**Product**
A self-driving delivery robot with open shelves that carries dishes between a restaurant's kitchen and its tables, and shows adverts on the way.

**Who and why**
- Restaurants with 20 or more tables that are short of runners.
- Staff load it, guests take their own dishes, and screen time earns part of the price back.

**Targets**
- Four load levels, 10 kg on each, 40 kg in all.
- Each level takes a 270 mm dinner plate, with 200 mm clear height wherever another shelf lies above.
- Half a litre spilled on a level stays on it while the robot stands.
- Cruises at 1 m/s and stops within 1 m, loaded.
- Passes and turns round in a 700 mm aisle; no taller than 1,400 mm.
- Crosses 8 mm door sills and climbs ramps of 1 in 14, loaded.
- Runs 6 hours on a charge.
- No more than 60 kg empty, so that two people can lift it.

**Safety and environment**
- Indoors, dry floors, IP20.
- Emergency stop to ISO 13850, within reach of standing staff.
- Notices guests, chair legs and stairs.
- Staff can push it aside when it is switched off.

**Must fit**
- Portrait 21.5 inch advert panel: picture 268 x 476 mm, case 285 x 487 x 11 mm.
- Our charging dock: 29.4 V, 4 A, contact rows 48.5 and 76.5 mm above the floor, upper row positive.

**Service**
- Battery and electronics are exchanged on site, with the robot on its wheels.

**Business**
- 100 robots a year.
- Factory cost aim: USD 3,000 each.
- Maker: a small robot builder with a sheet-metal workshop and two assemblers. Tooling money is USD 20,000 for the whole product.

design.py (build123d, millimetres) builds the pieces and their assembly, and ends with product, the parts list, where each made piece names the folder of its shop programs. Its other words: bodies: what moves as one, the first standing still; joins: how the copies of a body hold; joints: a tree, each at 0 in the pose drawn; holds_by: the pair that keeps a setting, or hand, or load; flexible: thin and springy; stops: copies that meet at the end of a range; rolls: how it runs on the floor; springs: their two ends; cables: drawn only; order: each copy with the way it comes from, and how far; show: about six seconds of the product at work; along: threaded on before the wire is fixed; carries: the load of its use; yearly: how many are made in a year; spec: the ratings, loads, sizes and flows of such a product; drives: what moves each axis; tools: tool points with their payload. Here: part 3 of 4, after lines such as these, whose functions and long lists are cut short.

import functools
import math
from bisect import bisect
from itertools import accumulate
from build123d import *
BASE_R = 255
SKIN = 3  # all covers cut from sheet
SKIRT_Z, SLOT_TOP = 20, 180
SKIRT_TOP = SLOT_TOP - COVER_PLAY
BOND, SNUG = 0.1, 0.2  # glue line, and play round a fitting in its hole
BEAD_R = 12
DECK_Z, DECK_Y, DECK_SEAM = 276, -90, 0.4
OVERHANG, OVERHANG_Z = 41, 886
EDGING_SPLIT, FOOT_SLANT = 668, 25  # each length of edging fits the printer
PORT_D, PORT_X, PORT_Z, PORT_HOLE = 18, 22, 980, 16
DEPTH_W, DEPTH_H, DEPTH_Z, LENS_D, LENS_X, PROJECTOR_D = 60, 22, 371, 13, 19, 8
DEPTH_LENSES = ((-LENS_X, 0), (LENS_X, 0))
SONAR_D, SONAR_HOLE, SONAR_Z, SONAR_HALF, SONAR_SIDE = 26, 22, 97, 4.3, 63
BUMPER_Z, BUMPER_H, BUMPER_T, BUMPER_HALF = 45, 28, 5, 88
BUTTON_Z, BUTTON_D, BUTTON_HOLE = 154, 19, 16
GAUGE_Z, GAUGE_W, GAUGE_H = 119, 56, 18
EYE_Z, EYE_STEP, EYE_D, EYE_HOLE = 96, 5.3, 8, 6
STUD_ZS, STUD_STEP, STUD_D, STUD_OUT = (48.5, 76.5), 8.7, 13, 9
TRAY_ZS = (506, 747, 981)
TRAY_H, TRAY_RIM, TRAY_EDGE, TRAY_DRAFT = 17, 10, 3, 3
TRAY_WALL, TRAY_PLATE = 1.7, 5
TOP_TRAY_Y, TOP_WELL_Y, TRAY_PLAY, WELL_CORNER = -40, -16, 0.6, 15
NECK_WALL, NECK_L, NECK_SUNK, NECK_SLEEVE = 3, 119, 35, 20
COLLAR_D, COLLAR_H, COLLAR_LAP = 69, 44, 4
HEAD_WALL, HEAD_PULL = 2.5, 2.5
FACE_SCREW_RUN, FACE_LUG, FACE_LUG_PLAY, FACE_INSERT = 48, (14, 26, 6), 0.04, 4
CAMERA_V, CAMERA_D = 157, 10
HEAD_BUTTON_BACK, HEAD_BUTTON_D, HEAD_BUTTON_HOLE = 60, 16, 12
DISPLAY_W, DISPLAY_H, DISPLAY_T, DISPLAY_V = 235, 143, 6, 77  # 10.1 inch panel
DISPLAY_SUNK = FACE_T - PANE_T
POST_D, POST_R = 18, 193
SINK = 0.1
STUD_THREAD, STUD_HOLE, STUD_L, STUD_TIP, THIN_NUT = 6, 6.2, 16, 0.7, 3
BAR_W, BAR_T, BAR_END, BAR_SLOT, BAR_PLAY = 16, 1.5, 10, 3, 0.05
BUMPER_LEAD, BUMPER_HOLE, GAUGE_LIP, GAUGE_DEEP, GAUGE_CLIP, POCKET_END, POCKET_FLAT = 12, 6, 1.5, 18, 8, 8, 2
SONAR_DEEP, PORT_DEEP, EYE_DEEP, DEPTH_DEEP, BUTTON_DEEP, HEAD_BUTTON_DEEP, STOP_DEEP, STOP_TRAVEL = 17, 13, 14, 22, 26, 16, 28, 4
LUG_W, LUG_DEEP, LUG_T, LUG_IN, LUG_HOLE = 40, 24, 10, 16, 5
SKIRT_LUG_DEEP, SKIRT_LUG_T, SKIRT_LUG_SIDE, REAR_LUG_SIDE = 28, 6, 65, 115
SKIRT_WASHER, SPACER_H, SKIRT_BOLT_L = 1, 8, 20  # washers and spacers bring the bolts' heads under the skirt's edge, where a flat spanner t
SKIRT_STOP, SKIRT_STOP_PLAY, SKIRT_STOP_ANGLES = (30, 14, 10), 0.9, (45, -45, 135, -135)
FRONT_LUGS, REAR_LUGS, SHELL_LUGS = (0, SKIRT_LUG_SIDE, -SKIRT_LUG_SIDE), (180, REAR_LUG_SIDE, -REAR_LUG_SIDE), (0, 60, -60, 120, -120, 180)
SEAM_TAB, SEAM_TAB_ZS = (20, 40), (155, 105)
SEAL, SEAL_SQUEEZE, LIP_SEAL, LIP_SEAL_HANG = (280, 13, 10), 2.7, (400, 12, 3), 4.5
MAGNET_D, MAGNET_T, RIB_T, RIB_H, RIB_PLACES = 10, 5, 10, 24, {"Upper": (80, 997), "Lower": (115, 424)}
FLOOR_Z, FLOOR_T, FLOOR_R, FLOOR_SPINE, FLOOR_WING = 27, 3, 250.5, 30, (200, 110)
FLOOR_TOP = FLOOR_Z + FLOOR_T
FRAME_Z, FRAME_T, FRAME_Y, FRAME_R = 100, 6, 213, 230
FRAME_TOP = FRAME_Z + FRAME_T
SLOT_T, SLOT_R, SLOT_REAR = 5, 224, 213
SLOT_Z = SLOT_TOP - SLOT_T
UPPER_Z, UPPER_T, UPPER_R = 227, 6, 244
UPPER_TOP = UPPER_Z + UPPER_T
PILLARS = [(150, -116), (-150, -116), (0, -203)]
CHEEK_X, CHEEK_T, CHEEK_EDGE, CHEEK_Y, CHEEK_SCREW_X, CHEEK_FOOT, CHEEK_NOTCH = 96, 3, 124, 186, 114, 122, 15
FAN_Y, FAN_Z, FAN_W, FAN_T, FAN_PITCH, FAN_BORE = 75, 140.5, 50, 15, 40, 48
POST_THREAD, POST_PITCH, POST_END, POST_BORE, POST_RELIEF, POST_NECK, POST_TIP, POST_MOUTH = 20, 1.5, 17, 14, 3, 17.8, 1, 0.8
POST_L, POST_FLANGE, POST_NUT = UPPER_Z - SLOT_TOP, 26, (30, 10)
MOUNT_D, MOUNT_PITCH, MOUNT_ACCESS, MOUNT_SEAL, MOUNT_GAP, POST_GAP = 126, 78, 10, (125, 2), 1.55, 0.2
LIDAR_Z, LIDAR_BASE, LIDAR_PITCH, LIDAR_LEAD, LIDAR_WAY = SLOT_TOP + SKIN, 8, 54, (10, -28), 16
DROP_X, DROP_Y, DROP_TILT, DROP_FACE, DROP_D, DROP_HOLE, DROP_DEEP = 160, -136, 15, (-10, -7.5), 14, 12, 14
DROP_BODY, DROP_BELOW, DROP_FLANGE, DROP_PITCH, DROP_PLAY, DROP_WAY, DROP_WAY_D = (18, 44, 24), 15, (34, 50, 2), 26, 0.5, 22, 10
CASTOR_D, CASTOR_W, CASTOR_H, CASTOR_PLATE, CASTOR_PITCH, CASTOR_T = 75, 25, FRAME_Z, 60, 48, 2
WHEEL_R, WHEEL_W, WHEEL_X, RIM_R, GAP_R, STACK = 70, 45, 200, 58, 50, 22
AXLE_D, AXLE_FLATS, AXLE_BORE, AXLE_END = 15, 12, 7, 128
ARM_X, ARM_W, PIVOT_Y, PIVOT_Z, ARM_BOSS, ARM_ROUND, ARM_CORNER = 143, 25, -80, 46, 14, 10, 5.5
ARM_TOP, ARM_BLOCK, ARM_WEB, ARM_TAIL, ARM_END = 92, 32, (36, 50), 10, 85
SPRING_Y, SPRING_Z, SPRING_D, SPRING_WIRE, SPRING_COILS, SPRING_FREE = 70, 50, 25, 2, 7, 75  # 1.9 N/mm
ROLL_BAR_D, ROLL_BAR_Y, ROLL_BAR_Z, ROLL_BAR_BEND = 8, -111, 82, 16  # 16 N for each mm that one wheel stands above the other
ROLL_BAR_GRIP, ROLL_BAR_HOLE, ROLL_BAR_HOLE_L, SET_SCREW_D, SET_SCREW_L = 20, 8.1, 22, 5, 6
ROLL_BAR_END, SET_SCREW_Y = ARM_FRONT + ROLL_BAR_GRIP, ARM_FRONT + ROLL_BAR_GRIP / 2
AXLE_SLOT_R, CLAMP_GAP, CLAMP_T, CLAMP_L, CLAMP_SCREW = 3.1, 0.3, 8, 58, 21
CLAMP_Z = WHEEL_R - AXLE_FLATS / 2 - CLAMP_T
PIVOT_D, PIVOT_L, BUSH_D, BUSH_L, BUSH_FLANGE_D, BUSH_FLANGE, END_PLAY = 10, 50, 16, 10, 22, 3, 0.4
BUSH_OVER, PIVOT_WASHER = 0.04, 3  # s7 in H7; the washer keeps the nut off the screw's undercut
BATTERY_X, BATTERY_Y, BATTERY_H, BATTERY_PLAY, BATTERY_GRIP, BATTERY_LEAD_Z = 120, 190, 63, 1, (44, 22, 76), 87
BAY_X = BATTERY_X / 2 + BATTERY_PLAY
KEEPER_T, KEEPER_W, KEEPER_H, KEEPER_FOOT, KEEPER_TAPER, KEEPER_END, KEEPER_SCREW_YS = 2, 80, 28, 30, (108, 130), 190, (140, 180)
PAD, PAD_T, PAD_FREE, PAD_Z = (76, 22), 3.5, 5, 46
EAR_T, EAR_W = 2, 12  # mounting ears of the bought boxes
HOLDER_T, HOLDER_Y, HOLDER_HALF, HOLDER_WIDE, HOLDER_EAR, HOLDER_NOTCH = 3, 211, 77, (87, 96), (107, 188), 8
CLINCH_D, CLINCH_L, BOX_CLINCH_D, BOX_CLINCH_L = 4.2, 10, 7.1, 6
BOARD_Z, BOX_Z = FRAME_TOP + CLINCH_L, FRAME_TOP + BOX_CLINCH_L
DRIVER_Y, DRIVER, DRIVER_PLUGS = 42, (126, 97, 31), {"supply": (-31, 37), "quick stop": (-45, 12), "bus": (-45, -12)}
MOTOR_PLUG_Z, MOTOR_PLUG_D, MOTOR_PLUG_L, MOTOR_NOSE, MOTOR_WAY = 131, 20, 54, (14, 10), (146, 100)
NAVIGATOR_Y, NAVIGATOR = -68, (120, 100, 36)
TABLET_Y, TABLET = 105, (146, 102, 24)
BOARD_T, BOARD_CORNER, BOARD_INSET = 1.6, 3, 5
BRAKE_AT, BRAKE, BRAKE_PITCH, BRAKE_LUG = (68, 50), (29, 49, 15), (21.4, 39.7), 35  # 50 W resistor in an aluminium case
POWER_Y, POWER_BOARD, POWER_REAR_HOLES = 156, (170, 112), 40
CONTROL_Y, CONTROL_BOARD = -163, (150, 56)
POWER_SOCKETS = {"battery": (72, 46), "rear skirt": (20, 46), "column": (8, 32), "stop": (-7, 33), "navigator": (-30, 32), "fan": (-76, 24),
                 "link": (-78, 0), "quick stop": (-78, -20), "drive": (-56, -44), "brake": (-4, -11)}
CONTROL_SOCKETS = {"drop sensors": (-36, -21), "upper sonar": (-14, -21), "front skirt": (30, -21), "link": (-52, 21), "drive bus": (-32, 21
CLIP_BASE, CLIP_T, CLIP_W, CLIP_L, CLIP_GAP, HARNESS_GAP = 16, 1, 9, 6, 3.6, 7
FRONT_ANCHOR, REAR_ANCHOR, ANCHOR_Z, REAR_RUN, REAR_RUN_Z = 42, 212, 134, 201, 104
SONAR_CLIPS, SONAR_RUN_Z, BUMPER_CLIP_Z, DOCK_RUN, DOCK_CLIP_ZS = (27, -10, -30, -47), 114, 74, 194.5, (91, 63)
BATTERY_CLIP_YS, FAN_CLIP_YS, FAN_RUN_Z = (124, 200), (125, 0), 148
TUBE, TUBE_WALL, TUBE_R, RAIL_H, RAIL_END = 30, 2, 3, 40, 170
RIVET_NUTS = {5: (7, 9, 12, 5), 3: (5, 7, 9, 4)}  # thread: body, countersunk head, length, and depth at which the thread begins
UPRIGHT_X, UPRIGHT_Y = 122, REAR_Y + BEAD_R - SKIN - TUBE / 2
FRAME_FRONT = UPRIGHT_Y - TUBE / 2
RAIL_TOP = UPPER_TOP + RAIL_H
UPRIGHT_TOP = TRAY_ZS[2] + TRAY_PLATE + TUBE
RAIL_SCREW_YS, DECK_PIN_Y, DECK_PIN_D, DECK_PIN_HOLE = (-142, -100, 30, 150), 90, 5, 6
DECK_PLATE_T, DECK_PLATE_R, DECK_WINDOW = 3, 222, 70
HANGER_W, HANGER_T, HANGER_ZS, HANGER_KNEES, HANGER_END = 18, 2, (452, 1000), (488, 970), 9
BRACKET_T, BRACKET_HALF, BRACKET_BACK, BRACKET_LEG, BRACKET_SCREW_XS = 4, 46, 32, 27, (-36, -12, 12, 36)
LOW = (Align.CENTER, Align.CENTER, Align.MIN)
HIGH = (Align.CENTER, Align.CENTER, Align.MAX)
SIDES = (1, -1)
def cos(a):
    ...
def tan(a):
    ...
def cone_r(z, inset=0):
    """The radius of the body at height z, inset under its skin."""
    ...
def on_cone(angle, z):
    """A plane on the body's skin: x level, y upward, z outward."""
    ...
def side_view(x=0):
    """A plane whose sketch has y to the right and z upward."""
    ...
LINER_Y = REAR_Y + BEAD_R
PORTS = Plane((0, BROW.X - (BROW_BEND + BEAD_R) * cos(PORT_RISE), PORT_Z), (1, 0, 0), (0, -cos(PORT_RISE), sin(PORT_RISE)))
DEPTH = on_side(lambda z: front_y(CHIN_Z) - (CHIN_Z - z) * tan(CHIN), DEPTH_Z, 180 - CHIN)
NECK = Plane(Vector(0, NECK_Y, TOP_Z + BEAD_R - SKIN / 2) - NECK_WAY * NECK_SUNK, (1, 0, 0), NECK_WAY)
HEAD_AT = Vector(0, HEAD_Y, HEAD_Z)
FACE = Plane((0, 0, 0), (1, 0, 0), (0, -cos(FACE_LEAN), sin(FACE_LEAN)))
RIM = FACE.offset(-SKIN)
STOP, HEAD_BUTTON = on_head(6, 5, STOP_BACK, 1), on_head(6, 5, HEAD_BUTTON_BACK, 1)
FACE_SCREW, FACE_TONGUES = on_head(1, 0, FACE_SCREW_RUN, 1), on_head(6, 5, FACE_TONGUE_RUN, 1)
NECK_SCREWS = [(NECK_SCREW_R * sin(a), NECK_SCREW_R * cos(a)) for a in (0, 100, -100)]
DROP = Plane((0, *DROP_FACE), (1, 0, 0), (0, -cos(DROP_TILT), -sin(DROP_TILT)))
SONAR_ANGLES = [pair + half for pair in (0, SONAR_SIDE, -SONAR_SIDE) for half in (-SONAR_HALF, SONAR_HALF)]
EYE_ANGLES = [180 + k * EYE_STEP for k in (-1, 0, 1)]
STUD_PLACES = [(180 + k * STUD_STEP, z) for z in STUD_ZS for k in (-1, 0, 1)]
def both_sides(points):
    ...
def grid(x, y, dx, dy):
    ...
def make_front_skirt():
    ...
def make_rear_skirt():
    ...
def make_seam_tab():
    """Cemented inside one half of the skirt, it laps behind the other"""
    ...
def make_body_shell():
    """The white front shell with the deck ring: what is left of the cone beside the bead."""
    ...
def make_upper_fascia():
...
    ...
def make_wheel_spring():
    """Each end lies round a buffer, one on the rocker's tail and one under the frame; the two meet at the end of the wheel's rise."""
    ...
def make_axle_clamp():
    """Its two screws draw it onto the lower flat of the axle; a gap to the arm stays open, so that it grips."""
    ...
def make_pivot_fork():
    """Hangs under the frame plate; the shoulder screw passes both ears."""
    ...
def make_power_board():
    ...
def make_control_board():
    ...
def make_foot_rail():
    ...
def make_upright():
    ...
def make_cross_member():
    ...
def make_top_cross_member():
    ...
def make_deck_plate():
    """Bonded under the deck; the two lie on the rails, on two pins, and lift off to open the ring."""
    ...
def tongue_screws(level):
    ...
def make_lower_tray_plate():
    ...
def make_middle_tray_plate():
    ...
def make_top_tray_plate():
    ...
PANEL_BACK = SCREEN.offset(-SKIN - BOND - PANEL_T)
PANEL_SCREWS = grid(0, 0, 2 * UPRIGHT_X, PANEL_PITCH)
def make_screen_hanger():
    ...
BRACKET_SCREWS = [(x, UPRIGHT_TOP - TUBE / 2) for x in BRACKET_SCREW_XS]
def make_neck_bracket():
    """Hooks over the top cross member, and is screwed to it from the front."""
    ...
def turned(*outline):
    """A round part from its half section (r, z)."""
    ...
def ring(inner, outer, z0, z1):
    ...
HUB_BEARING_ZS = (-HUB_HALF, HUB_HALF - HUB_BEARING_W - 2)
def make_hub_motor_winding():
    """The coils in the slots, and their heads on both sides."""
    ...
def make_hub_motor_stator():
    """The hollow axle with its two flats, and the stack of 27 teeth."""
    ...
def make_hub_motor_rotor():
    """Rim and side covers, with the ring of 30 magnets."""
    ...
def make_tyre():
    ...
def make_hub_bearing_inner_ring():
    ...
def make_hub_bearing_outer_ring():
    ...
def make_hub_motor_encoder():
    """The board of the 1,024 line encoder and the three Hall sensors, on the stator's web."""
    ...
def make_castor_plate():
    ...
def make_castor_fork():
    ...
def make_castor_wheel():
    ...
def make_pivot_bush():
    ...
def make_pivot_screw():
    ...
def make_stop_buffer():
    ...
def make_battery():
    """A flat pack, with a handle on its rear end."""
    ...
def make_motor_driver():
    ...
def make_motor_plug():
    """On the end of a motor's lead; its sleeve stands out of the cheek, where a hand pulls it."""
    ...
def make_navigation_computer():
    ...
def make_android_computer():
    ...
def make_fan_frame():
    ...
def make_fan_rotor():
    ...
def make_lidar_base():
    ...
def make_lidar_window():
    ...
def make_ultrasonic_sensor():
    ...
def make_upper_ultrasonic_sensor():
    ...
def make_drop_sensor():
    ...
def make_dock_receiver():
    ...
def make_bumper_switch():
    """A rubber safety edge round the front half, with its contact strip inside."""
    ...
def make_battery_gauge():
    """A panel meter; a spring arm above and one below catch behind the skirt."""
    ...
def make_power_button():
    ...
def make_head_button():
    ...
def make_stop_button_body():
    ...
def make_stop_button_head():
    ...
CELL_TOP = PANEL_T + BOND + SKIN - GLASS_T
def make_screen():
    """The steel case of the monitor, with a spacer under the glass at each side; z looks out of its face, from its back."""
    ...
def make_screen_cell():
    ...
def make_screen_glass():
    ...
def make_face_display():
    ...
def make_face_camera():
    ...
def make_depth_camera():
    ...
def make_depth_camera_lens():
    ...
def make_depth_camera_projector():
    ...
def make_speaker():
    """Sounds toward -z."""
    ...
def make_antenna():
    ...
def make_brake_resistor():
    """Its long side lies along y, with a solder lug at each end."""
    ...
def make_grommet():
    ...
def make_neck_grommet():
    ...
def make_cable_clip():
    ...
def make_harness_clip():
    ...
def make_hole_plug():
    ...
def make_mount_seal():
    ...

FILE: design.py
# ---------------------------------------------------------------- fasteners

def hexagon(flats, z0, z1):
    with BuildPart() as prism:
        with BuildSketch(Plane.XY.offset(z0)):
            RegularPolygon(flats / 2, 6, major_radius=False)
        extrude(amount=z1 - z0)
    return prism.part


def screw(kind, d, length):
    """ISO 4762 cap, ISO 7380 button and ISO 10642 countersunk screws."""
    r, tip = d / 2, 0.12 * d
    shank = [(0, -length), (r - tip, -length), (r, tip - length)]
    if kind == "cap":
        big, top, key = {4: 3.5, 5: 4.25, 6: 5}[d], d, d - 1
        head = [(r, 0), (big, 0), (big, 0.9 * d), (big - 0.1 * d, top)]
    elif kind == "button":
        big, top, key = {3: 2.85, 4: 3.8, 5: 4.75, 6: 5.25}[d], 0.55 * d, {3: 2, 4: 2.5, 5: 3, 6: 4}[d]
        head = [(r, 0), (big, 0), (big, 0.15 * top), (0.85 * big, 0.55 * top), (0.5 * big, top)]
    else:
        big, top, key = 1.12 * d, 0, {3: 2, 5: 3}[d]
        head = [(r, r - big), (big, 0)]
    with BuildPart() as part:
        add(turned(*shank, *head, (0, top)))
        add(hexagon(key, top - 0.4 * d, top), mode=Mode.SUBTRACT)
    return part.part


def nut(d, flats, high, collar=0):
    with BuildPart() as part:
        add(hexagon(flats, 0, high))
        if collar:
            Cylinder(flats / 2 - 0.4, high + collar, align=LOW)
        Hole(d / 2)
    return part.part


def standoff(d, flats, high, stud, thread):
    """Male at the bottom, female at the top."""
    with BuildPart() as part:
        add(hexagon(flats, 0, high))
        Cylinder(d / 2, stud, align=HIGH)
        with Locations((0, 0, high)):
            Hole(d / 2, thread)
    return part.part


def make_castor_screw():
    return screw("button", 6, 8)


def make_fork_screw():
    return screw("cap", 6, 16)


def make_clamp_screw():
    return screw("cap", 6, 35)


def make_set_screw():
    r, tip = SET_SCREW_D / 2, 0.6
    with BuildPart() as part:
        add(turned((0, -SET_SCREW_L), (r - tip, -SET_SCREW_L), (r, tip - SET_SCREW_L), (r, 0), (0, 0)))
        add(hexagon(2.5, -2.3, 0), mode=Mode.SUBTRACT)
    return part.part


def make_short_frame_screw():
    return screw("button", 5, 10)


def make_frame_screw():
    return screw("button", 5, 16)


def make_slot_plate_screw():
    return screw("countersunk", 5, 16)


def make_unit_screw():
    return screw("button", 4, 6)


def make_cover_screw():
    return screw("button", 4, 12)


def make_computer_screw():
    return screw("button", 4, 16)


def make_fan_screw():
    return screw("cap", 4, 25)


def make_board_screw():
    return screw("button", 3, 6)


def make_face_screw():
    return screw("button", 3, 6)


def make_lidar_screw():
    return screw("countersunk", 3, 8)


def make_liner_screw():
    return screw("countersunk", 3, 12)


def make_neck_screw():
    return screw("cap", 6, 130)


def hexagon_bolt(d, flats, high):
    r, tip = d / 2, 0.12 * d
    with BuildPart() as bolt:
        add(turned((0, -SKIRT_BOLT_L), (r - tip, -SKIRT_BOLT_L), (r, tip - SKIRT_BOLT_L), (r, 0), (0, 0)))
        add(hexagon(flats, 0, high))
    return bolt.part


def make_skirt_bolt():
    return hexagon_bolt(5, 8, 3.5)


def make_rear_skirt_bolt():
    return hexagon_bolt(4, 7, 2.8)


def make_skirt_washer():
    return ring(5.3, 15, 0, SKIRT_WASHER)


def make_spacer():
    return ring(4.3, 8, 0, SPACER_H)


def make_thumb_screw():
    with BuildPart() as part:
        add(turned((0, -10), (1.6, -10), (2, -9.6), (2, 0), (4, 0), (4, 6), (7.6, 6), (8, 6.4), (8, 9.1), (7.6, 9.5), (0, 9.5)))
        with Locations((0, 0, 8)), PolarLocations(8, 24):  # straight knurl
            Box(0.7, 0.7, 5, rotation=(0, 0, 45), mode=Mode.SUBTRACT)
    return part.part


def make_post_nut():
    return nut(POST_THREAD, *POST_NUT)


def make_pivot_nut():
    return nut(8, 13, 6.8, 2.4)


def make_stud_nut():
    return nut(6, 10, 5.2)


def make_panel_nut():
    return nut(BUTTON_HOLE, 19, 3)


def make_head_button_nut():
    return nut(HEAD_BUTTON_HOLE, 14, 2.5)


def make_floor_pillar():
    return standoff(5, 8, BAY_H, 8, 12)


def rivet_nut_body(thread):
    body, head, length, plain = RIVET_NUTS[thread]
    r, bore = body / 2, thread / 2
    return turned((bore + 0.1, 0), (bore + 0.1, 0.1 - plain), (bore, -plain), (bore, -length), (r - 0.4, -length), (r, 0.4 - length), (r, r - head / 2), (head / 2, 0))


def make_rivet_nut():
    return rivet_nut_body(5)


def make_liner_rivet_nut():
    return rivet_nut_body(3)


def make_clinch_standoff():
    return ring(3, CLINCH_D, 0, CLINCH_L)


def make_box_standoff():
    return ring(4, BOX_CLINCH_D, 0, BOX_CLINCH_L)


def make_deck_pin():
    r = DECK_PIN_D / 2
    return turned((0, 0), (r, 0), (r, 9.4), (r - 0.6, 10), (0, 10))


def make_pivot_washer():
    return ring(8.4, 20, 0, PIVOT_WASHER)


def make_thin_stud_nut():
    return nut(6, 10, THIN_NUT)


def make_fan_nut():
    return nut(4, 7, 3.2, 1.8)


def make_lug_insert():
    return ring(4, LUG_HOLE, -8, 0)


def make_face_insert():
    return ring(3, FACE_INSERT, -5, 0)

def make_fascia_magnet():
    return turned((0, 0), (MAGNET_D / 2, 0), (MAGNET_D / 2, MAGNET_T), (0, MAGNET_T))


# ---------------------------------------------------------------- places

DOWN = Rot(180, 0, 0)
UP, BELOW, FRONT, REAR = (0, 0, 1), (0, 0, -1), (0, -1, 0), (0, 1, 0)
HEAD = Pos(HEAD_AT)
ON_FACE = HEAD * FACE.location
ARMS = [Pos(side * ARM_X, PIVOT_Y, PIVOT_Z) for side in SIDES]
HUBS = [Plane((side * WHEEL_X, 0, WHEEL_R), (0, side, 0), (side, 0, 0)).location for side in SIDES]
CHEEKS = [Rot(0, 0, turn) * Pos(CHEEK_X, 0, FRAME_TOP) for turn in (0, 180)]
BAY_RAILS = [Rot(0, 0, turn) * Pos(BAY_X, 0, FLOOR_TOP) for turn in (0, 180)]
KEEPERS = [Rot(0, 0, turn) * Pos(0, 0, FLOOR_TOP) for turn in (0, 180)]
BATTERY_PADS = [Plane((0, way * KEEPER_Y, PAD_Z), (1, 0, 0), (0, -way, 0)).location for way in SIDES]
CASTOR_PLACES = [Location((x, y, FRAME_Z), (0, 0, -90)) for x, y in CASTORS]
MOTOR_PLUGS = [Plane((side * DRIVER[0] / 2, FAN_Y, MOTOR_PLUG_Z), z_dir=(side, 0, 0)) for side in SIDES]
DROP_PLACES = [Pos(x, y, UPPER_TOP) for x, y in DROPS]
SKIRT_STOPS = [Rot(0, 0, a) * Pos(0, SKIRT_STOP_PLAY - cone_r(SKIRT_TOP, SKIN), SLOT_TOP - SKIRT_STOP[2]) for a in SKIRT_STOP_ANGLES]
DECK_SEAL_PLACE = Plane((0, DECK_Y, DECK_Z + BOND), (-1, 0, 0), REAR).location
LINER_RIB_PLACE = Plane((0, DECK_Y, DECK_Z - DECK_SEAM + BEAD_R - SKIN), (1, 0, 0), FRONT).location
FAN = Plane((-CHEEK_X - CHEEK_T, -FAN_Y, FAN_Z), (0, 1, 0), (-1, 0, 0)).location
BARS = [on_cone(180, z).offset(-SKIN - THIN_NUT - BAR_PLAY) for z in STUD_ZS]
ANTENNAS = [Plane((side * 66, LINER_Y - SKIN, 400), (1, 0, 0), (0, -1, 0)) for side in SIDES]
BRAKE_PLACE = Pos(*BRAKE_AT, SLOT_Z) * DOWN
SKIRT_LUG_PLACES = [Location((x, y, FLOOR_Z), (0, 0, a)) * (Rot(0, 180, 0) if a < 0 else Pos(0, 0, -SKIRT_LUG_T)) for (x, y), a in zip(SKIRT_SCREWS, FRONT_LUGS)]
COVER_LUG_PLACES = [Location((x, y, z), (0, 0, a)) for screws, angles, z in ((SHELL_SCREWS, SHELL_LUGS, UPPER_TOP), (REAR_SKIRT_SCREWS, REAR_LUGS, FLOOR_TOP))
                    for (x, y), a in zip(screws, angles)]
SEAM_TABS = [on_cone(side * 90, z).offset(-2 * SKIN - SNUG - BAR_PLAY).location for z in SEAM_TAB_ZS for side in SIDES]
RIB_SPOTS = {name: both_sides([(x, FRAME_FRONT, z)]) for name, (x, z) in RIB_PLACES.items()}
RIBS = {name: [side_view(x - RIB_T / 2).location * Pos(y - MAGNET_T, z) for x, y, z in spots] for name, spots in RIB_SPOTS.items()}
LIP_SEAL_PLACE = LINER_BACK.location * Pos(0, (TRAY_H + TRAY_PLAY) / cos(OVERHANG) - LIP_SEAL_HANG, -LIP_SEAL[2])
SEAT_GROUPS = {  # rivet nuts M5: the piece that each is set in, its place, the way out, and the thickness screwed on there
    "cheek feet": [(f"Cheek-{1 if x > 0 else 2}", (x, y, FRAME_TOP), BELOW, FRAME_T) for x, y in CHEEK_LOW_SCREWS],
    "bay": [(f"Battery rail-{1 if x > 0 else 2}", (x, y, FRAME_Z), UP, FRAME_T) for x, y in BAY_SCREWS],
    "rails": [(f"Foot rail-{1 if x > 0 else 2}", (x, y, UPPER_TOP), BELOW, UPPER_T) for x, y in RAIL_SCREWS],
    "Lower": [("Cross member-1", (x, y, TRAY_ZS[0]), UP, TRAY_PLATE) for x, y in tongue_screws(0)],
    "Middle": [("Cross member-2", (x, y, TRAY_ZS[1]), UP, TRAY_PLATE) for x, y in tongue_screws(1)],
    "Top": [("Top cross member-1", (x, y, TRAY_ZS[2] + TRAY_PLATE), BELOW, TRAY_PLATE) for x, y in tongue_screws(2)],
    "hangers": [(f"Upright-{n}", (side * UPRIGHT_X, FRAME_FRONT, z), FRONT, HANGER_T) for n, side in enumerate(SIDES, 1) for z in HANGER_ZS],
    "bracket": [("Top cross member-1", (x, FRAME_FRONT, z), FRONT, BRACKET_T) for x, z in BRACKET_SCREWS]}
FRAME_SEATS = sum(SEAT_GROUPS.values(), [])
SEATS = [*FRAME_SEATS, *(("Floor plate-1", (x, y, FLOOR_Z), BELOW, SKIRT_LUG_T) for x, y in SKIRT_SCREWS),
         *((f"Cheek-{1 if x > 0 else 2}", (x, y, SLOT_Z), UP, SLOT_T) for x, y in CHEEK_HIGH_SCREWS)]


def facing(point, way):
    """The place of a screw whose head looks that way."""
    return Plane(point, z_dir=way).location


def level(points, z, turn=Location()):
    return [Pos(x, y, z) * turn for x, y in points]


def skirt_clip(angle, z, upright=False):
    """The plane of a clip inside the skirt: its x runs downward, or level toward the greater angle."""
    wall = on_cone(angle, z).offset(-SKIN - SNUG)
    return Plane(wall.origin, -wall.y_dir if upright else wall.x_dir, -wall.z_dir)


CLIPS = [  # what each is stuck on, and its plane
    *(("Front skirt-1", skirt_clip(a, SONAR_RUN_Z)) for a in SONAR_CLIPS), ("Front skirt-1", skirt_clip(BUMPER_LEAD, BUMPER_CLIP_Z, True)),
    *(("Rear skirt-1", skirt_clip(DOCK_RUN, z, True)) for z in DOCK_CLIP_ZS),
    *(("Frame plate-1", Plane((0, y, FRAME_Z), REAR, BELOW)) for y in BATTERY_CLIP_YS),
    *(("Cheek-2", Plane((-CHEEK_X, y, FAN_RUN_Z), REAR, (1, 0, 0))) for y in FAN_CLIP_YS)]
HARNESS_CLIPS = [("Front skirt-1", skirt_clip(FRONT_ANCHOR, ANCHOR_Z, True)), ("Rear skirt-1", skirt_clip(REAR_ANCHOR, ANCHOR_Z, True)), ("Rear skirt-1", skirt_clip(REAR_RUN, REAR_RUN_Z))]


# ---------------------------------------------------------------- cables

def lead(d, finish, *corners, start="chassis"):
    """A cable that runs straight between its corners and bends at three diameters' radius or more."""
    points = [Vector(c) for c in corners]
    ways = [(b - a).normalized() for a, b in zip(points, points[1:])]
    through = [(points[0], ways[0])]
    for point, before, after in zip(points[1:], ways, ways[1:]):
        reach = max(3.2 * d * tan(before.get_angle(after) / 2), d)
        through += [(point - before * reach, before), (point + after * reach, after)]
    through.append((points[-1], ways[-1]))
    kept = [p for p, q in zip(through, through[1:]) if p is through[0] or (q[0] - p[0]).dot(p[1]) > 1] + through[-1:]
    return {"d": d, "finish": finish, "through": [["chassis" if k else start, [round(v, 1) for v in p], [round(v, 3) for v in w]] for k, (p, w) in enumerate(kept)]}


SOCKET_H, HARNESS_SOCKET_H, POWER_SOCKET_H, POLES = 7, 13, 16, 3.6  # JST XH, Mini-Fit and XT60 on the boards
BOARD_TOP = BOARD_Z + BOARD_T


def power(name, z=None, dx=0):
    """A socket of the power board, or the point above it at height z."""
    x, y = POWER_SOCKETS[name]
    return x + dx, y + POWER_Y, z or BOARD_TOP + (POWER_SOCKET_H if dx else SOCKET_H)


def control(name, z=None, dx=0):
    """The same on the control board."""
    x, y = CONTROL_SOCKETS[name]
    return x + dx, y + CONTROL_Y, z or BOARD_TOP + SOCKET_H


def into_driver(name, dx=0):
    """Down into one of the plugs on top of the motor driver."""
    x, y = DRIVER_PLUGS[name]
    return [(x + dx, y + DRIVER_Y, z) for z in (OVER_BOARD, BOX_Z + DRIVER[2] + 4)]


def behind(plane, deep, x=0, y=0):
    return tuple(plane.from_local_coords((x, y, -deep)))


def in_skirt(angle, z, deep, y=0):
    return behind(on_cone(angle, z), deep, 0, y)


def clipped(clip, way, lane=0, gap=CLIP_GAP):
    """Straight through a clip, along its x or, with way -1, against it."""
    return [behind(clip, -CLIP_T - gap / 2, way * run, lane) for run in (-CLIP_BASE / 2, CLIP_BASE / 2)]


def up_the_neck(x, lane, *end):
    """From the column's foot up behind the screen and through the neck."""
    return (lane, LANE_Y, 800), behind(NECK, 48, x, 7), behind(NECK, 20, x), behind(NECK, NECK_SLEEVE - NECK_L - COLLAR_H - 12, x), *end


def in_head(plane, deep, x=0, y=0):
    return tuple(HEAD_AT + Vector(behind(plane, deep, x, y)))


LANE_Y, SIDE_LANE, AHEAD, ASTERN, OVER_BOARD, UNDER_COVER, UNDER_DECK = FRAME_FRONT - 5, 82, -196, 220, 157, 167, 259
TABLET_FRONT, TABLET_PORTS = TABLET_Y - TABLET[1] / 2, UPPER_TOP + SPACER_H + 12
NAVIGATOR_FRONT, NAVIGATOR_PORTS = NAVIGATOR_Y - NAVIGATOR[1] / 2, BOX_Z + 22
IN_CLIP, IN_HARNESS_CLIP = (SKIN + SNUG + CLIP_T + gap / 2 for gap in (CLIP_GAP, HARNESS_GAP))  # how deep under the skirt's face a clipped lead lies
FRONT_FORK, REAR_FORK = in_skirt(FRONT_ANCHOR, ANCHOR_Z - 4, IN_HARNESS_CLIP), in_skirt(REAR_RUN - 3, REAR_RUN_Z, IN_HARNESS_CLIP)  # here each harness parts
RED, BLACK, GREY, BLUE, YELLOW = (f"{colour} plastic" for colour in ("red", "black", "grey", "blue", "yellow"))


def motor_lead(side, body):
    """From the axle round the spring, up through the frame's rear ear, and in to the plug."""
    (x, y), plug = MOTOR_WAY, DRIVER[0] / 2 + MOTOR_PLUG_L
    corners = [(AXLE_END, 0, WHEEL_R), (104, 0, WHEEL_R), (104, 78, 80), (x, y, 80), (x, y, MOTOR_PLUG_Z), (plug + 14, FAN_Y, MOTOR_PLUG_Z), (plug, FAN_Y, MOTOR_PLUG_Z)]
    return lead(6, BLACK, *((side * x, y, z) for x, y, z in corners), start=body)


def along_front_skirt(way, lane, *angles):
    """From the front harness through the clips at these angles."""
    return FRONT_FORK, in_skirt(FRONT_ANCHOR, SONAR_RUN_Z - lane, IN_CLIP), *(point for a in angles for point in clipped(skirt_clip(a, SONAR_RUN_Z), way, lane))


def sonar_lead(angle, way, lane, *clips):
    ends = [in_skirt(angle - way * turn, SONAR_Z, deep, 5) for turn, deep in ((5, SONAR_DEEP + 12), (0, SONAR_DEEP + 12), (0, SONAR_DEEP))]
    return lead(2.8, GREY, *along_front_skirt(way, lane, *clips), *ends)


def sonar_link(pair):
    a, b = pair - SONAR_HALF, pair + SONAR_HALF
    return lead(2.5, GREY, *(in_skirt(angle, SONAR_Z, deep, -5) for angle, deep in ((a, SONAR_DEEP), (a, SONAR_DEEP + 11), (b, SONAR_DEEP + 11), (b, SONAR_DEEP))))


def navigator_port(x, y=None):
    """A socket in the front of the navigation computer, or the point before it at y."""
    return x, y or NAVIGATOR_FRONT, NAVIGATOR_PORTS


def up_the_front_post(side, top):
    """From the navigation computer over the control board, and through the front post."""
    x, y = side * 2.3, 1.5 - POST_R
    return navigator_port(side * 10), navigator_port(x, y), (x, y, top)


def drop_lead(side):
    """Up the front post, behind the speaker, round the end of the foot rail, and down into the holder."""
    x, y = side * 3.8, -2.5 - POST_R
    way, end = (tuple((DROP_PLACES[SIDES.index(side)] * DROP.offset(-deep).location).position) for deep in (DROP_WAY, DROP_DEEP))
    return lead(2.5, GREY, control("drop sensors", dx=side * 2), control("drop sensors", 134, side * 2), (x, y, 146), (x, y, UNDER_DECK), (side * 24, LANE_Y - 2, UNDER_DECK),
                (side * DROP_X, LANE_Y - 2, UNDER_DECK), (*way[:2], UNDER_DECK), way, end)


def up_the_rear_post(socket, x, top):
    return power(socket), power(socket, 136), (x, POST_R, 156), (x, POST_R, top)


def from_android(x):
    return (x, TABLET_FRONT, TABLET_PORTS), (x, LANE_Y, TABLET_PORTS)


def battery_lead(finish, side):
    """In clips under the frame, on the middle line between the castors."""
    x, z, dx = side * CLIP_GAP / 2, FRAME_Z - CLIP_T - CLIP_GAP / 2, side * POLES
    top, rear = power("battery", OVER_BOARD, dx), ASTERN + 5 - x
    return lead(3.2, finish, (x, BATTERY_Y / 2, BATTERY_LEAD_Z), (x, BATTERY_Y / 2 + 6, BATTERY_LEAD_Z), (x, BATTERY_CLIP_YS[0] - 9, z), (x, rear, z),
                (top[0], rear, BOARD_Z - dx), (top[0], rear, OVER_BOARD), top, power("battery", dx=dx))


def dock_lead(finish, lane, z):
    """Down the skirt to the outer stud of its row."""
    aside = DOCK_RUN + math.degrees(lane / BASE_R)
    return lead(2.6, finish, REAR_FORK, in_skirt(aside, REAR_RUN_Z, IN_CLIP), in_skirt(aside, z, IN_CLIP), in_skirt(180 + STUD_STEP + 3, z, STUD_L + 2), in_skirt(180 + STUD_STEP, z, STUD_L))


def fitting_lead(d, finish, angle, z, deep):
    """From the rear harness round to the back of a fitting in the skirt."""
    return lead(d, finish, REAR_FORK, in_skirt(DOCK_RUN - 4, z, deep + 2 * d), in_skirt(angle, z, deep + 3.2 * d), in_skirt(angle, z, deep))


def brake_lead(side):
    lug, dx = (BRAKE_PLACE * Pos(0, side * (BRAKE_LUG - 2), BRAKE[2] / 2 + 0.5)).position, -4 * side
    return lead(2, BLACK, power("brake", power("brake")[2], dx), power("brake", OVER_BOARD - 2, dx), (lug.X, lug.Y, OVER_BOARD - 2), tuple(lug))


# Supply rails, and what hangs on them:
#   BATTERY  25.9 V (21 to 29.4) from the 20 Ah pack and its protection, by the board's only male XT60 and fuse F1 (25 A).
#   DOCK     29.4 V, 4 A from the studs and their two bars, by the rear skirt's ten-pole Mini-Fit plug, fuse F3 (7.5 A) and two diodes that keep the studs dead;
#            a 2k2 bleeder takes what the diodes leak.
#   DRIVE    25.9 V, 8 A rated and 16 A peak, through relays K1 and K2 in series to the motor driver. The power board's controller closes K2,
#            lets 22 ohm charge the driver's capacitors, and only then closes K1; it reads both stop loops and the rail behind each contact,
#            and does not start again if one has stuck. Each motor's lead carries its phases, Hall sensors and encoder.
#   STOP     Stop category 1. Each closed contact of the stop button feeds one quick-stop input of the driver, by wire, and one relay's coil.
#            When either opens, the driver brakes under power at 1.3 m/s2: 0.55 m and 0.9 s from 1.2 m/s, laden, with 4.1 N m a wheel.
#            It then shorts each motor's phases, and keeps them so. A 2200 uF capacitor holds each coil for 1.4 to 3 s, and then both relays
#            cut the motors' supply, whatever the controller does; it drops them at once if the robot doesn't slow down. K2 then lays the
#            1.2 ohm resistor across the rail, which is the brake only if the driver has failed. There are no holding brakes, so that staff
#            can push a dead robot aside: it is for level floors, and creeps on a ramp.
#   LOGIC    25.9 V, 2.5 A through fuse F2 (5 A) and the power button: navigation computer, Android computer, the driver's logic, battery gauge.
#            The lidar and depth camera hang on the first; both displays, face camera, head button, speakers and antennas on the second;
#            the computers' own outlets give them 12 V and 5 V. Each cable is one line here, without its cores and plugs
#   12 V     0.3 A from the power board's converter: the fan.
#   5 V      0.6 A from its second converter: three dock receivers and, by the link cable, the control board with its tilt sensor, four ultrasonic pairs and two drop sensors.
#            The control board reads the bumper and its 8k2 end resistor, so that a cut lead stops the robot too, and commands the driver over CAN.
# No plug fits a socket of the same board that has other lines. The 14 mm bores of the front and rear posts pass the plugs of their leads
# (USB-C, JST PH and VH), one after the other. Each half of the skirt has one harness, clipped along its inside, and one plug; the only free length
# crosses above the frame plate, out of the castors' reach, and lets the half be drawn 70 mm, far enough to pull that plug.
CABLES = [
    battery_lead(RED, 1), battery_lead(BLACK, -1),
    *(lead(3.2, finish, power("drive", dx=dx), power("drive", OVER_BOARD, dx), *into_driver("supply", dx)) for finish, dx in ((RED, POLES), (BLACK, -POLES))),
    motor_lead(1, "left arm"), motor_lead(-1, "right arm"), brake_lead(1), brake_lead(-1),
    lead(3, YELLOW, power("quick stop"), power("quick stop", OVER_BOARD), *into_driver("quick stop")),
    lead(6, BLACK, power("rear skirt", BOARD_TOP + HARNESS_SOCKET_H), power("rear skirt", 154), (-60, ASTERN - 6, 138), in_skirt(REAR_ANCHOR, UNDER_COVER, IN_HARNESS_CLIP),
         in_skirt(REAR_ANCHOR, REAR_RUN_Z, IN_HARNESS_CLIP), clipped(HARNESS_CLIPS[2][1], -1, gap=HARNESS_GAP)[0], REAR_FORK),
    dock_lead(RED, -1.5, STUD_ZS[1]), dock_lead(BLACK, 1.5, STUD_ZS[0]), *(fitting_lead(2, GREY, a, EYE_Z, EYE_DEEP) for a in EYE_ANGLES),
    fitting_lead(3.5, BLACK, 180, BUTTON_Z, BUTTON_DEEP), fitting_lead(2.5, BLACK, 183, GAUGE_Z, GAUGE_DEEP),
    lead(3.5, RED, power("navigator"), power("navigator", 148), (-SIDE_LANE, 100, 148), (-SIDE_LANE, 0, 148), *((-x, -35, NAVIGATOR_PORTS) for x in (SIDE_LANE, NAVIGATOR[0] / 2))),
    lead(2.5, RED, power("fan"), power("fan", FAN_RUN_Z), *((CLIP_T + CLIP_GAP / 2 - CHEEK_X, y, FAN_RUN_Z) for y in (FAN_CLIP_YS[0] + 20, 18 - FAN_Y)), (-CHEEK_X - CHEEK_T, 10 - FAN_Y, FAN_RUN_Z)),
    lead(4, GREY, control("link"), control("link", 142), (-SIDE_LANE, -110, 154), (-SIDE_LANE, power("link")[1], 154), power("link")),
    lead(3, BLUE, control("drive bus"), control("drive bus", OVER_BOARD), *into_driver("bus")),
    lead(3, BLUE, control("navigator"), control("navigator", NAVIGATOR_PORTS), navigator_port(CONTROL_SOCKETS["navigator"][0])),
    lead(4, BLUE, (*LIDAR_LEAD, LIDAR_Z), (*LIDAR_LEAD, OVER_BOARD + 4), (28, -140, OVER_BOARD + 4), navigator_port(28, -140), navigator_port(28)),
    lead(5, GREY, control("front skirt"), control("front skirt", 146), (90, AHEAD - 7, 134), in_skirt(FRONT_ANCHOR, UNDER_COVER, IN_HARNESS_CLIP), FRONT_FORK),
    sonar_lead(SONAR_SIDE - SONAR_HALF, 1, 0), sonar_lead(SONAR_HALF, -1, 0, SONAR_CLIPS[0]), sonar_lead(SONAR_HALF - SONAR_SIDE, -1, -2.9, *SONAR_CLIPS),
    drop_lead(1), drop_lead(-1),
    *(sonar_link(pair) for pair in (0, SONAR_SIDE, -SONAR_SIDE)),
    lead(2.5, YELLOW, *along_front_skirt(-1, 2.9, SONAR_CLIPS[0]),
         *(in_skirt(BUMPER_LEAD, z, deep) for z, deep in ((SONAR_RUN_Z - 3, IN_CLIP), (BUMPER_CLIP_Z - 8, IN_CLIP), (BUMPER_Z, 10), (BUMPER_Z, -0.1)))),
    lead(4.5, RED, *up_the_rear_post("column", 2.5, UNDER_DECK + 9), (2.5, TABLET_Y + TABLET[1] / 2, TABLET_PORTS)),
    lead(4, BLUE, *up_the_front_post(1, UNDER_DECK), (2.3, TABLET_FRONT, TABLET_PORTS)),
    lead(4, BLACK, *up_the_front_post(-1, 300), behind(DEPTH, 16, -2, -DEPTH_H / 2 - 5)),
    lead(3, GREY, control("upper sonar"), control("upper sonar", 134), (0, AHEAD, 148), (0, AHEAD, 280), (60, LANE_Y, 400), (60, LANE_Y, PORT_Z),
         behind(PORTS, PORT_DEEP - 3, PORT_X + PORT_HOLE / 2)),
    lead(2.5, GREY, *(behind(PORTS, PORT_DEEP - 3, side * (PORT_X - PORT_HOLE / 2)) for side in SIDES)),
    lead(4, YELLOW, *up_the_rear_post("stop", -2.5, UNDER_DECK + 4), (-97, 160, UNDER_DECK + 4), (-97, LANE_Y, UNDER_DECK + 4), *up_the_neck(-6.3, -97, in_head(STOP, STOP_DEEP))),
    lead(5, BLACK, *from_android(30), (30, LANE_Y - 3, 510), behind(PANEL_BACK, 5, 30, -160)),
    lead(4.5, BLACK, *from_android(-12), *up_the_neck(-2, -12, in_head(FACE, DISPLAY_T - DISPLAY_SUNK + BOND + 6, -2, DISPLAY_V + 35))),
    lead(3, BLACK, *from_android(12), *up_the_neck(2.5, 12, in_head(FACE, 8, 0, CAMERA_V))),
    lead(2.5, GREY, *from_android(20), *up_the_neck(6, 20, in_head(HEAD_BUTTON, HEAD_BUTTON_DEEP))),
    *(lead(2.5, RED, (x, TABLET_FRONT, TABLET_PORTS), (x, y + 19, TABLET_PORTS)) for x, y in SPEAKERS),
    *(lead(1.2, BLACK, (a.origin.X, TABLET_FRONT, TABLET_PORTS + 4), (a.origin.X, a.origin.Y - 2, TABLET_PORTS + 4), behind(a, -2, 0, -40)) for a in ANTENNAS),
]

if __name__ == "__main__":
    frame_screw, unit_screw, board_screw, liner_screw, cover_screw = make_frame_screw(), make_unit_screw(), make_board_screw(), make_liner_screw(), make_cover_screw()
    castor_screw, fork_screw, clamp_screw, slot_plate_screw = make_castor_screw(), make_fork_screw(), make_clamp_screw(), make_slot_plate_screw()
    fan_screw, lidar_screw, neck_screw, pivot_screw = make_fan_screw(), make_lidar_screw(), make_neck_screw(), make_pivot_screw()
    computer_screw, thumb_screw, skirt_bolt, magnet = make_computer_screw(), make_thumb_screw(), make_skirt_bolt(), make_fascia_magnet()
    rear_skirt_bolt, skirt_washer, spacer, skirt_stop = make_rear_skirt_bolt(), make_skirt_washer(), make_spacer(), make_skirt_stop()
    cable_clip, harness_clip, motor_plug, hole_plug = make_cable_clip(), make_harness_clip(), make_motor_plug(), make_hole_plug()
    drop_holder, drop_sensor, set_screw = make_drop_sensor_holder(), make_drop_sensor(), make_set_screw()
    post_nut, pivot_nut, stud_nut, panel_nut = make_post_nut(), make_pivot_nut(), make_stud_nut(), make_panel_nut()
    pillar, box_standoff, lug_insert, grommet = make_floor_pillar(), make_box_standoff(), make_lug_insert(), make_grommet()
    cheek, post, lug, pad, stud, bar = make_cheek(), make_post(), make_cover_lug(), make_battery_pad(), make_charging_stud(), make_charging_bar()
    arm, clamp, fork, bush, buffer = make_rocker_arm(), make_axle_clamp(), make_pivot_fork(), make_pivot_bush(), make_stop_buffer()
    spring, stator, rotor, tyre = make_wheel_spring(), make_hub_motor_stator(), make_hub_motor_rotor(), make_tyre()
    inner_ring, outer_ring, encoder, winding = make_hub_bearing_inner_ring(), make_hub_bearing_outer_ring(), make_hub_motor_encoder(), make_hub_motor_winding()
    castor_plate, castor_fork, castor_wheel = make_castor_plate(), make_castor_fork(), make_castor_wheel()
    rail, upright, member, hanger = make_foot_rail(), make_upright(), make_cross_member(), make_screen_hanger()
    sonar, upper_sonar, eye, lens = make_ultrasonic_sensor(), make_upper_ultrasonic_sensor(), make_dock_receiver(), make_depth_camera_lens()
    speaker, antenna, rivet_nut, liner_rivet_nut = make_speaker(), make_antenna(), make_rivet_nut(), make_liner_rivet_nut()
    short_screw, fan_nut, thin_stud_nut, pivot_washer = make_short_frame_screw(), make_fan_nut(), make_thin_stud_nut(), make_pivot_washer()
    side_lug, seam_tab, clinch_standoff, deck_pin = make_skirt_side_lug(), make_seam_tab(), make_clinch_standoff(), make_deck_pin()
    battery_rail, keeper, seal, upper_rib, lower_rib = make_battery_rail(), make_battery_keeper(), make_tray_seal(), make_upper_fascia_rib(), make_lower_fascia_rib()
    assembly = Compound(children=[
        Pos(0, 0, FRAME_Z) * make_frame_plate(),  # Frame plate-1
        Pos(0, 0, FLOOR_Z) * make_floor_plate(),  # Floor plate-1
        Pos(0, 0, FLOOR_TOP) * make_bumper_band(),  # Bumper band-1
        *[place * battery_rail for place in BAY_RAILS],  # Battery rail
        *[place * cheek for place in CHEEKS],  # Cheek
        *[facing(point, way) * rivet_nut for _, point, way, _ in SEATS],  # Rivet nut
        *[facing(point, way) * Pos(0, 0, grip) * frame_screw for _, point, way, grip in FRAME_SEATS],  # Frame screw
        *[place * pillar for place in level(PILLARS, FRAME_Z, DOWN)],  # Floor pillar
        *[place * grommet for place in level(MOTOR_WAYS, FRAME_Z, DOWN)],  # Grommet
        *[place * short_screw for place in level(PILLARS, FLOOR_Z, DOWN)],  # Short frame screw
        *[place * castor_plate for place in CASTOR_PLACES],  # Castor plate
        *[place * castor_fork for place in CASTOR_PLACES],  # Castor fork
        *[place * castor_wheel for place in CASTOR_PLACES],  # Castor wheel
        *[place * castor_screw for place in level(CASTOR_SCREWS, FRAME_Z - CASTOR_T, DOWN)],  # Castor screw
        *[place * fork for place in ARMS],  # Pivot fork
        *[place * fork_screw for place in level(FORK_SCREWS, FRAME_TOP)],  # Fork screw
        *[place * arm for place in level(AXLES, 0)],  # Rocker arm
        *[place * spring for place in level(SPRINGS, SPRING_Z)],  # Wheel spring
        Pos(0, 0, ROLL_BAR_Z) * make_anti_roll_bar(),  # Anti-roll bar-1
        *[Pos(x, SET_SCREW_Y, ROLL_BAR_Z + ROLL_BAR_D / 2 + SET_SCREW_L) * set_screw for x, _ in AXLES],  # Set screw
        *[place * facing((side * ARM_W / 2, 0, 0), (side, 0, 0)) * bush for place in ARMS for side in SIDES],  # Pivot bush

        *[place * facing((-side * PIVOT_L / 2, 0, 0), (side, 0, 0)) * pivot_screw for place, side in zip(ARMS, SIDES)],  # Pivot screw
        *[place * facing((-side * PIVOT_L / 2, 0, 0), (-side, 0, 0)) * pivot_washer for place, side in zip(ARMS, SIDES)],  # Pivot washer
        *[place * facing((-side * (PIVOT_L / 2 + PIVOT_WASHER), 0, 0), (-side, 0, 0)) * pivot_nut for place, side in zip(ARMS, SIDES)],  # Pivot nut
        *[place * clamp for place in level(AXLES, CLAMP_Z)],  # Axle clamp
        *[Pos(x, way * CLAMP_SCREW, ARM_TOP) * clamp_screw for x, _ in AXLES for way in SIDES],  # Clamp screw
        *[place * buffer for place in level(SPRINGS, FRAME_Z, DOWN) + level(AXLES, FLOOR_TOP) + level(SPRINGS, SPRING_Z)],  # Stop buffer
        *[place * stator for place in HUBS],  # Hub motor stator
        *[place * winding for place in HUBS],  # Hub motor winding
        *[place * encoder for place in HUBS],  # Hub motor encoder
        *[place * rotor for place in HUBS],  # Hub motor rotor
        *[place * tyre for place in HUBS],  # Tyre
        *[place * Pos(0, 0, z) * inner_ring for place in HUBS for z in HUB_BEARING_ZS],  # Hub bearing inner ring
        *[place * Pos(0, 0, z) * outer_ring for place in HUBS for z in HUB_BEARING_ZS],  # Hub bearing outer ring
        Pos(0, 0, FLOOR_TOP) * make_battery(),  # Battery-1
        *[place * keeper for place in KEEPERS],  # Battery keeper
        *[place * pad for place in BATTERY_PADS],  # Battery pad
        *[place * thumb_screw for place in level(KEEPER_SCREWS[:2], FLOOR_TOP + KEEPER_T) + level(HOLDER_SCREWS, FRAME_TOP + HOLDER_T)],  # Thumb screw
        Pos(0, 0, FRAME_TOP) * make_board_holder(),  # Board holder-1
        *[place * clinch_standoff for place in level(BOARD_SEATS, FRAME_TOP)],  # Clinch standoff
        *[place * box_standoff for place in level(BOX_SCREWS, FRAME_TOP)],  # Box standoff
        Pos(0, DRIVER_Y, BOX_Z) * make_motor_driver(),  # Motor driver-1
        *[place.location * motor_plug for place in MOTOR_PLUGS],  # Motor plug
        Pos(0, NAVIGATOR_Y, BOX_Z) * make_navigation_computer(),  # Navigation computer-1
        *[place * unit_screw for place in level(BOX_SCREWS, BOX_Z + EAR_T) + level(KEEPER_SCREWS[2:], FLOOR_TOP + KEEPER_T)],  # Unit screw
        Pos(0, POWER_Y, BOARD_Z) * make_power_board(),  # Power board-1
        Pos(0, CONTROL_Y, BOARD_Z) * make_control_board(),  # Control board-1
        *[place * board_screw for place in level(BOARD_SEATS, BOARD_TOP)],  # Board screw
        *[plane.location * cable_clip for _, plane in CLIPS],  # Cable clip
        *[plane.location * harness_clip for _, plane in HARNESS_CLIPS],  # Harness clip
        FAN * make_fan_frame(),  # Fan frame-1
        FAN * make_fan_rotor(),  # Fan rotor-1
        *[FAN * place * fan_screw for place in level(grid(0, 0, FAN_PITCH, FAN_PITCH), FAN_T)],  # Fan screw
        *[FAN * place * fan_nut for place in level(grid(0, 0, FAN_PITCH, FAN_PITCH), -CHEEK_T, DOWN)],  # Fan nut
        Pos(0, 0, SLOT_Z) * make_slot_plate(),  # Slot plate-1
        *[place * slot_plate_screw for place in level(CHEEK_HIGH_SCREWS, SLOT_TOP - SINK)],  # Slot plate screw
        BRAKE_PLACE * make_brake_resistor(),  # Brake resistor-1
        *[place * board_screw for place in level(BRAKE_SCREWS, SLOT_Z - EAR_T, DOWN)],  # Board screw
        Pos(0, 0, SLOT_TOP) * make_lidar_mount(),  # Lidar mount-1
        Pos(0, 0, SLOT_TOP + MOUNT_SEAL[1] / 2) * make_mount_seal(),  # Mount seal-1
        Pos(0, 0, LIDAR_Z) * make_lidar_base(),  # Lidar base-1
        Pos(0, 0, LIDAR_Z) * make_lidar_window(),  # Lidar window-1
        *[place * lidar_screw for place in level(LIDAR_SCREWS, SLOT_TOP + SINK, DOWN) + level(MOUNT_SCREWS, LIDAR_Z - SINK)],  # Lidar screw
        *[place * post for place in level(POSTS, SLOT_TOP)],  # Post
        *[place * post_nut for place in level(POSTS, SLOT_Z, DOWN) + level(POSTS, UPPER_TOP)],  # Post nut
        make_front_skirt(),  # Front skirt-1
        make_rear_skirt(),  # Rear skirt-1
        *[place * seam_tab for place in SEAM_TABS],  # Seam tab
        Pos(0, 0, SLOT_TOP) * make_skirt_cover(),  # Skirt cover-1
        *[place * skirt_stop for place in SKIRT_STOPS],  # Skirt stop
        SKIRT_LUG_PLACES[0] * make_skirt_lug(),  # Skirt lug-1
        *[place * side_lug for place in SKIRT_LUG_PLACES[1:]],  # Skirt side lug
        *[place * skirt_washer for place in level(SKIRT_SCREWS, FLOOR_Z - SKIRT_LUG_T, DOWN)],  # Skirt washer
        *[place * skirt_bolt for place in level(SKIRT_SCREWS, FLOOR_Z - SKIRT_LUG_T - SKIRT_WASHER, DOWN)],  # Skirt bolt
        *[place * spacer for place in level(REAR_SKIRT_SCREWS, FLOOR_Z, DOWN) + level(TABLET_SCREWS, UPPER_TOP)],  # Spacer
        *[place * rear_skirt_bolt for place in level(REAR_SKIRT_SCREWS, FLOOR_Z - SPACER_H, DOWN)],  # Rear skirt bolt
        make_bumper_switch(),  # Bumper switch-1
        *[on_cone(a, SONAR_Z).location * sonar for a in SONAR_ANGLES],  # Ultrasonic sensor
        *[on_cone(a, EYE_Z).location * eye for a in EYE_ANGLES],  # Dock receiver
        on_cone(180, GAUGE_Z).location * make_battery_gauge(),  # Battery gauge-1
        on_cone(180, BUTTON_Z).location * make_power_button(),  # Power button-1
        on_cone(180, BUTTON_Z).offset(-SKIN - 0.2).location * DOWN * panel_nut,  # Panel nut-1
        *[on_cone(a, z).location * stud for a, z in STUD_PLACES],  # Charging stud
        *[on_cone(a, z).offset(-SKIN - BAR_PLAY).location * DOWN * thin_stud_nut for a, z in STUD_PLACES],  # Thin stud nut
        *[place * thin_stud_nut for place in level(AXLES, FLOOR_Z, DOWN)],  # Thin stud nut
        *[place.location * bar for place in BARS],  # Charging bar
        *[on_cone(a, z).offset(-SKIN - THIN_NUT - BAR_T - 2 * BAR_PLAY).location * DOWN * stud_nut for a, z in STUD_PLACES],  # Stud nut
        Pos(0, 0, UPPER_Z) * make_upper_plate(),  # Upper plate-1
        *[Pos(side * UPRIGHT_X, FRAME_FRONT, UPPER_TOP + RAIL_H / 2) * rail for side in SIDES],  # Foot rail
        *[Pos(side * UPRIGHT_X, UPRIGHT_Y, RAIL_TOP) * upright for side in SIDES],  # Upright
        *[Pos(0, UPRIGHT_Y, z - TUBE / 2) * member for z in TRAY_ZS[:2]],  # Cross member
        Pos(0, UPRIGHT_Y, UPRIGHT_TOP - TUBE / 2) * make_top_cross_member(),  # Top cross member-1
        *[seat * Pos(0, 0, -SKIN) * liner_rivet_nut for seat in liner_seats()],  # Liner rivet nut
        Pos(0, TABLET_Y, UPPER_TOP + SPACER_H) * make_android_computer(),  # Android computer-1
        *[place * computer_screw for place in level(TABLET_SCREWS, UPPER_TOP + SPACER_H + EAR_T)],  # Computer screw
        *[place * hole_plug for place in level(MOUNT_SCREWS, UPPER_TOP)],  # Hole plug
        *[place * speaker for place in level(SPEAKERS, UPPER_TOP)],  # Speaker
        *[place * board_screw for place in level(SPEAKER_SCREWS, UPPER_TOP + 2)],  # Board screw
        *[place * drop_holder for place in DROP_PLACES],  # Drop sensor holder
        *[place * DROP.location * drop_sensor for place in DROP_PLACES],  # Drop sensor
        *[place * board_screw for place in level(DROP_SCREWS, UPPER_TOP + DROP_FLANGE[2])],  # Board screw
        make_body_shell(),  # Body shell-1
        *[place * lug for place in COVER_LUG_PLACES],  # Cover lug
        *[place * DOWN * lug_insert for place in COVER_LUG_PLACES],  # Lug insert
        *[place * cover_screw for place in level(SHELL_SCREWS, UPPER_Z, DOWN)],  # Cover screw
        Rot(-FOOT_SLANT, 0, 0) * make_left_foot_edging(),  # Left foot edging-1
        Rot(-FOOT_SLANT, 0, 0) * make_right_foot_edging(),  # Right foot edging-1
        make_left_shoulder_edging(),  # Left shoulder edging-1
        make_right_shoulder_edging(),  # Right shoulder edging-1
        make_left_shield_edging(),  # Left shield edging-1
        make_right_shield_edging(),  # Right shield edging-1
        make_rear_liner(),  # Rear liner-1
        make_tray_pocket(),  # Tray pocket-1
        LINER_RIB_PLACE * make_liner_rib(),  # Liner rib-1
        DECK_SEAL_PLACE * make_deck_seal(),  # Deck seal-1
        *[place.location * antenna for place in ANTENNAS],  # Antenna
        *[seat * Pos(0, 0, -SINK) * liner_screw for seat in liner_seats()],  # Liner screw
        Pos(0, 0, RAIL_TOP) * make_deck_plate(),  # Deck plate-1
        *[place * deck_pin for place in level(DECK_PINS, RAIL_TOP + DECK_PLATE_T, DOWN)],  # Deck pin
        Pos(0, 0, DECK_Z + BOND) * make_deck(),  # Deck-1
        Pos(0, 0, TRAY_ZS[0]) * make_lower_tray_plate(),  # Lower tray plate-1
        Pos(0, 0, TRAY_ZS[1]) * make_middle_tray_plate(),  # Middle tray plate-1
        Pos(0, 0, TRAY_ZS[2]) * make_top_tray_plate(),  # Top tray plate-1
        Pos(0, 0, TRAY_ZS[0] + BOND) * make_lower_tray(),  # Lower tray-1
        Pos(0, 0, TRAY_ZS[1] + BOND) * make_middle_tray(),  # Middle tray-1
        Pos(0, 0, TRAY_ZS[2] + BOND) * make_top_tray(),  # Top tray-1
        *[Pos(0, LINER_Y - SEAL_SQUEEZE, z + TRAY_PLATE) * seal for z in TRAY_ZS[:2]],  # Tray seal
        LIP_SEAL_PLACE * make_top_tray_seal(),  # Top tray seal-1
        PANEL_BACK.location * make_screen(),  # Screen-1
        PANEL_BACK.offset(CELL_TOP).location * make_screen_cell(),  # Screen cell-1
        PANEL_BACK.offset(CELL_TOP).location * make_screen_glass(),  # Screen glass-1
        *[Pos(side * UPRIGHT_X, 0, 0) * hanger for side in SIDES],  # Screen hanger
        *[PANEL_BACK.location * place * unit_screw for place in level(PANEL_SCREWS, -HANGER_T, DOWN)],  # Unit screw
        make_upper_fascia(),  # Upper fascia-1
        make_lower_fascia(),  # Lower fascia-1
        *[place * upper_rib for place in RIBS["Upper"]],  # Upper fascia rib
        *[place * lower_rib for place in RIBS["Lower"]],  # Lower fascia rib
        *[facing(spot, FRONT) * magnet for spots in RIB_SPOTS.values() for spot in spots],  # Fascia magnet
        *[PORTS.location * Pos(side * PORT_X, 0) * upper_sonar for side in SIDES],  # Upper ultrasonic sensor
        DEPTH.location * make_depth_camera(),  # Depth camera-1
        *[DEPTH.location * place * lens for place in level(DEPTH_LENSES, 0)],  # Depth camera lens
        DEPTH.location * make_depth_camera_projector(),  # Depth camera projector-1
        make_neck_bracket(),  # Neck bracket-1
        NECK.offset(-BRACKET_T).location * DOWN * make_neck_grommet(),  # Neck grommet-1
        NECK.location * make_neck(),  # Neck-1
        *[NECK.location * place * neck_screw for place in level(NECK_SCREWS, -BRACKET_T, DOWN)],  # Neck screw
        NECK.offset(NECK_L).location * make_neck_cap(),  # Neck cap-1
        HEAD * make_head_housing(),  # Head housing-1
        HEAD * make_neck_collar(),  # Neck collar-1
        HEAD * RIM.location * make_face_bezel(),  # Face bezel-1
        ON_FACE * make_face_frame(),  # Face frame-1
        HEAD * FACE_SCREW.offset(-HEAD_WALL - FACE_LUG_PLAY).location * make_face_insert(),  # Face insert-1
        HEAD * FACE_SCREW.location * make_face_screw(),  # Face screw-1
        ON_FACE * Pos(0, 0, DISPLAY_SUNK) * make_face_panel(),  # Face panel-1
        ON_FACE * Pos(0, DISPLAY_V, DISPLAY_SUNK - BOND) * make_face_display(),  # Face display-1
        ON_FACE * Pos(0, CAMERA_V) * make_face_camera(),  # Face camera-1
        HEAD * HEAD_BUTTON.location * make_head_button(),  # Head button-1
        HEAD * HEAD_BUTTON.offset(-HEAD_WALL - 0.03).location * DOWN * make_head_button_nut(),  # Head button nut-1
        HEAD * STOP.location * make_stop_button_body(),  # Stop button body-1
        HEAD * STOP.location * make_stop_button_head(),  # Stop button head-1
        HEAD * STOP.offset(-HEAD_WALL - 0.12).location * DOWN * panel_nut,  # Panel nut-2
    ])
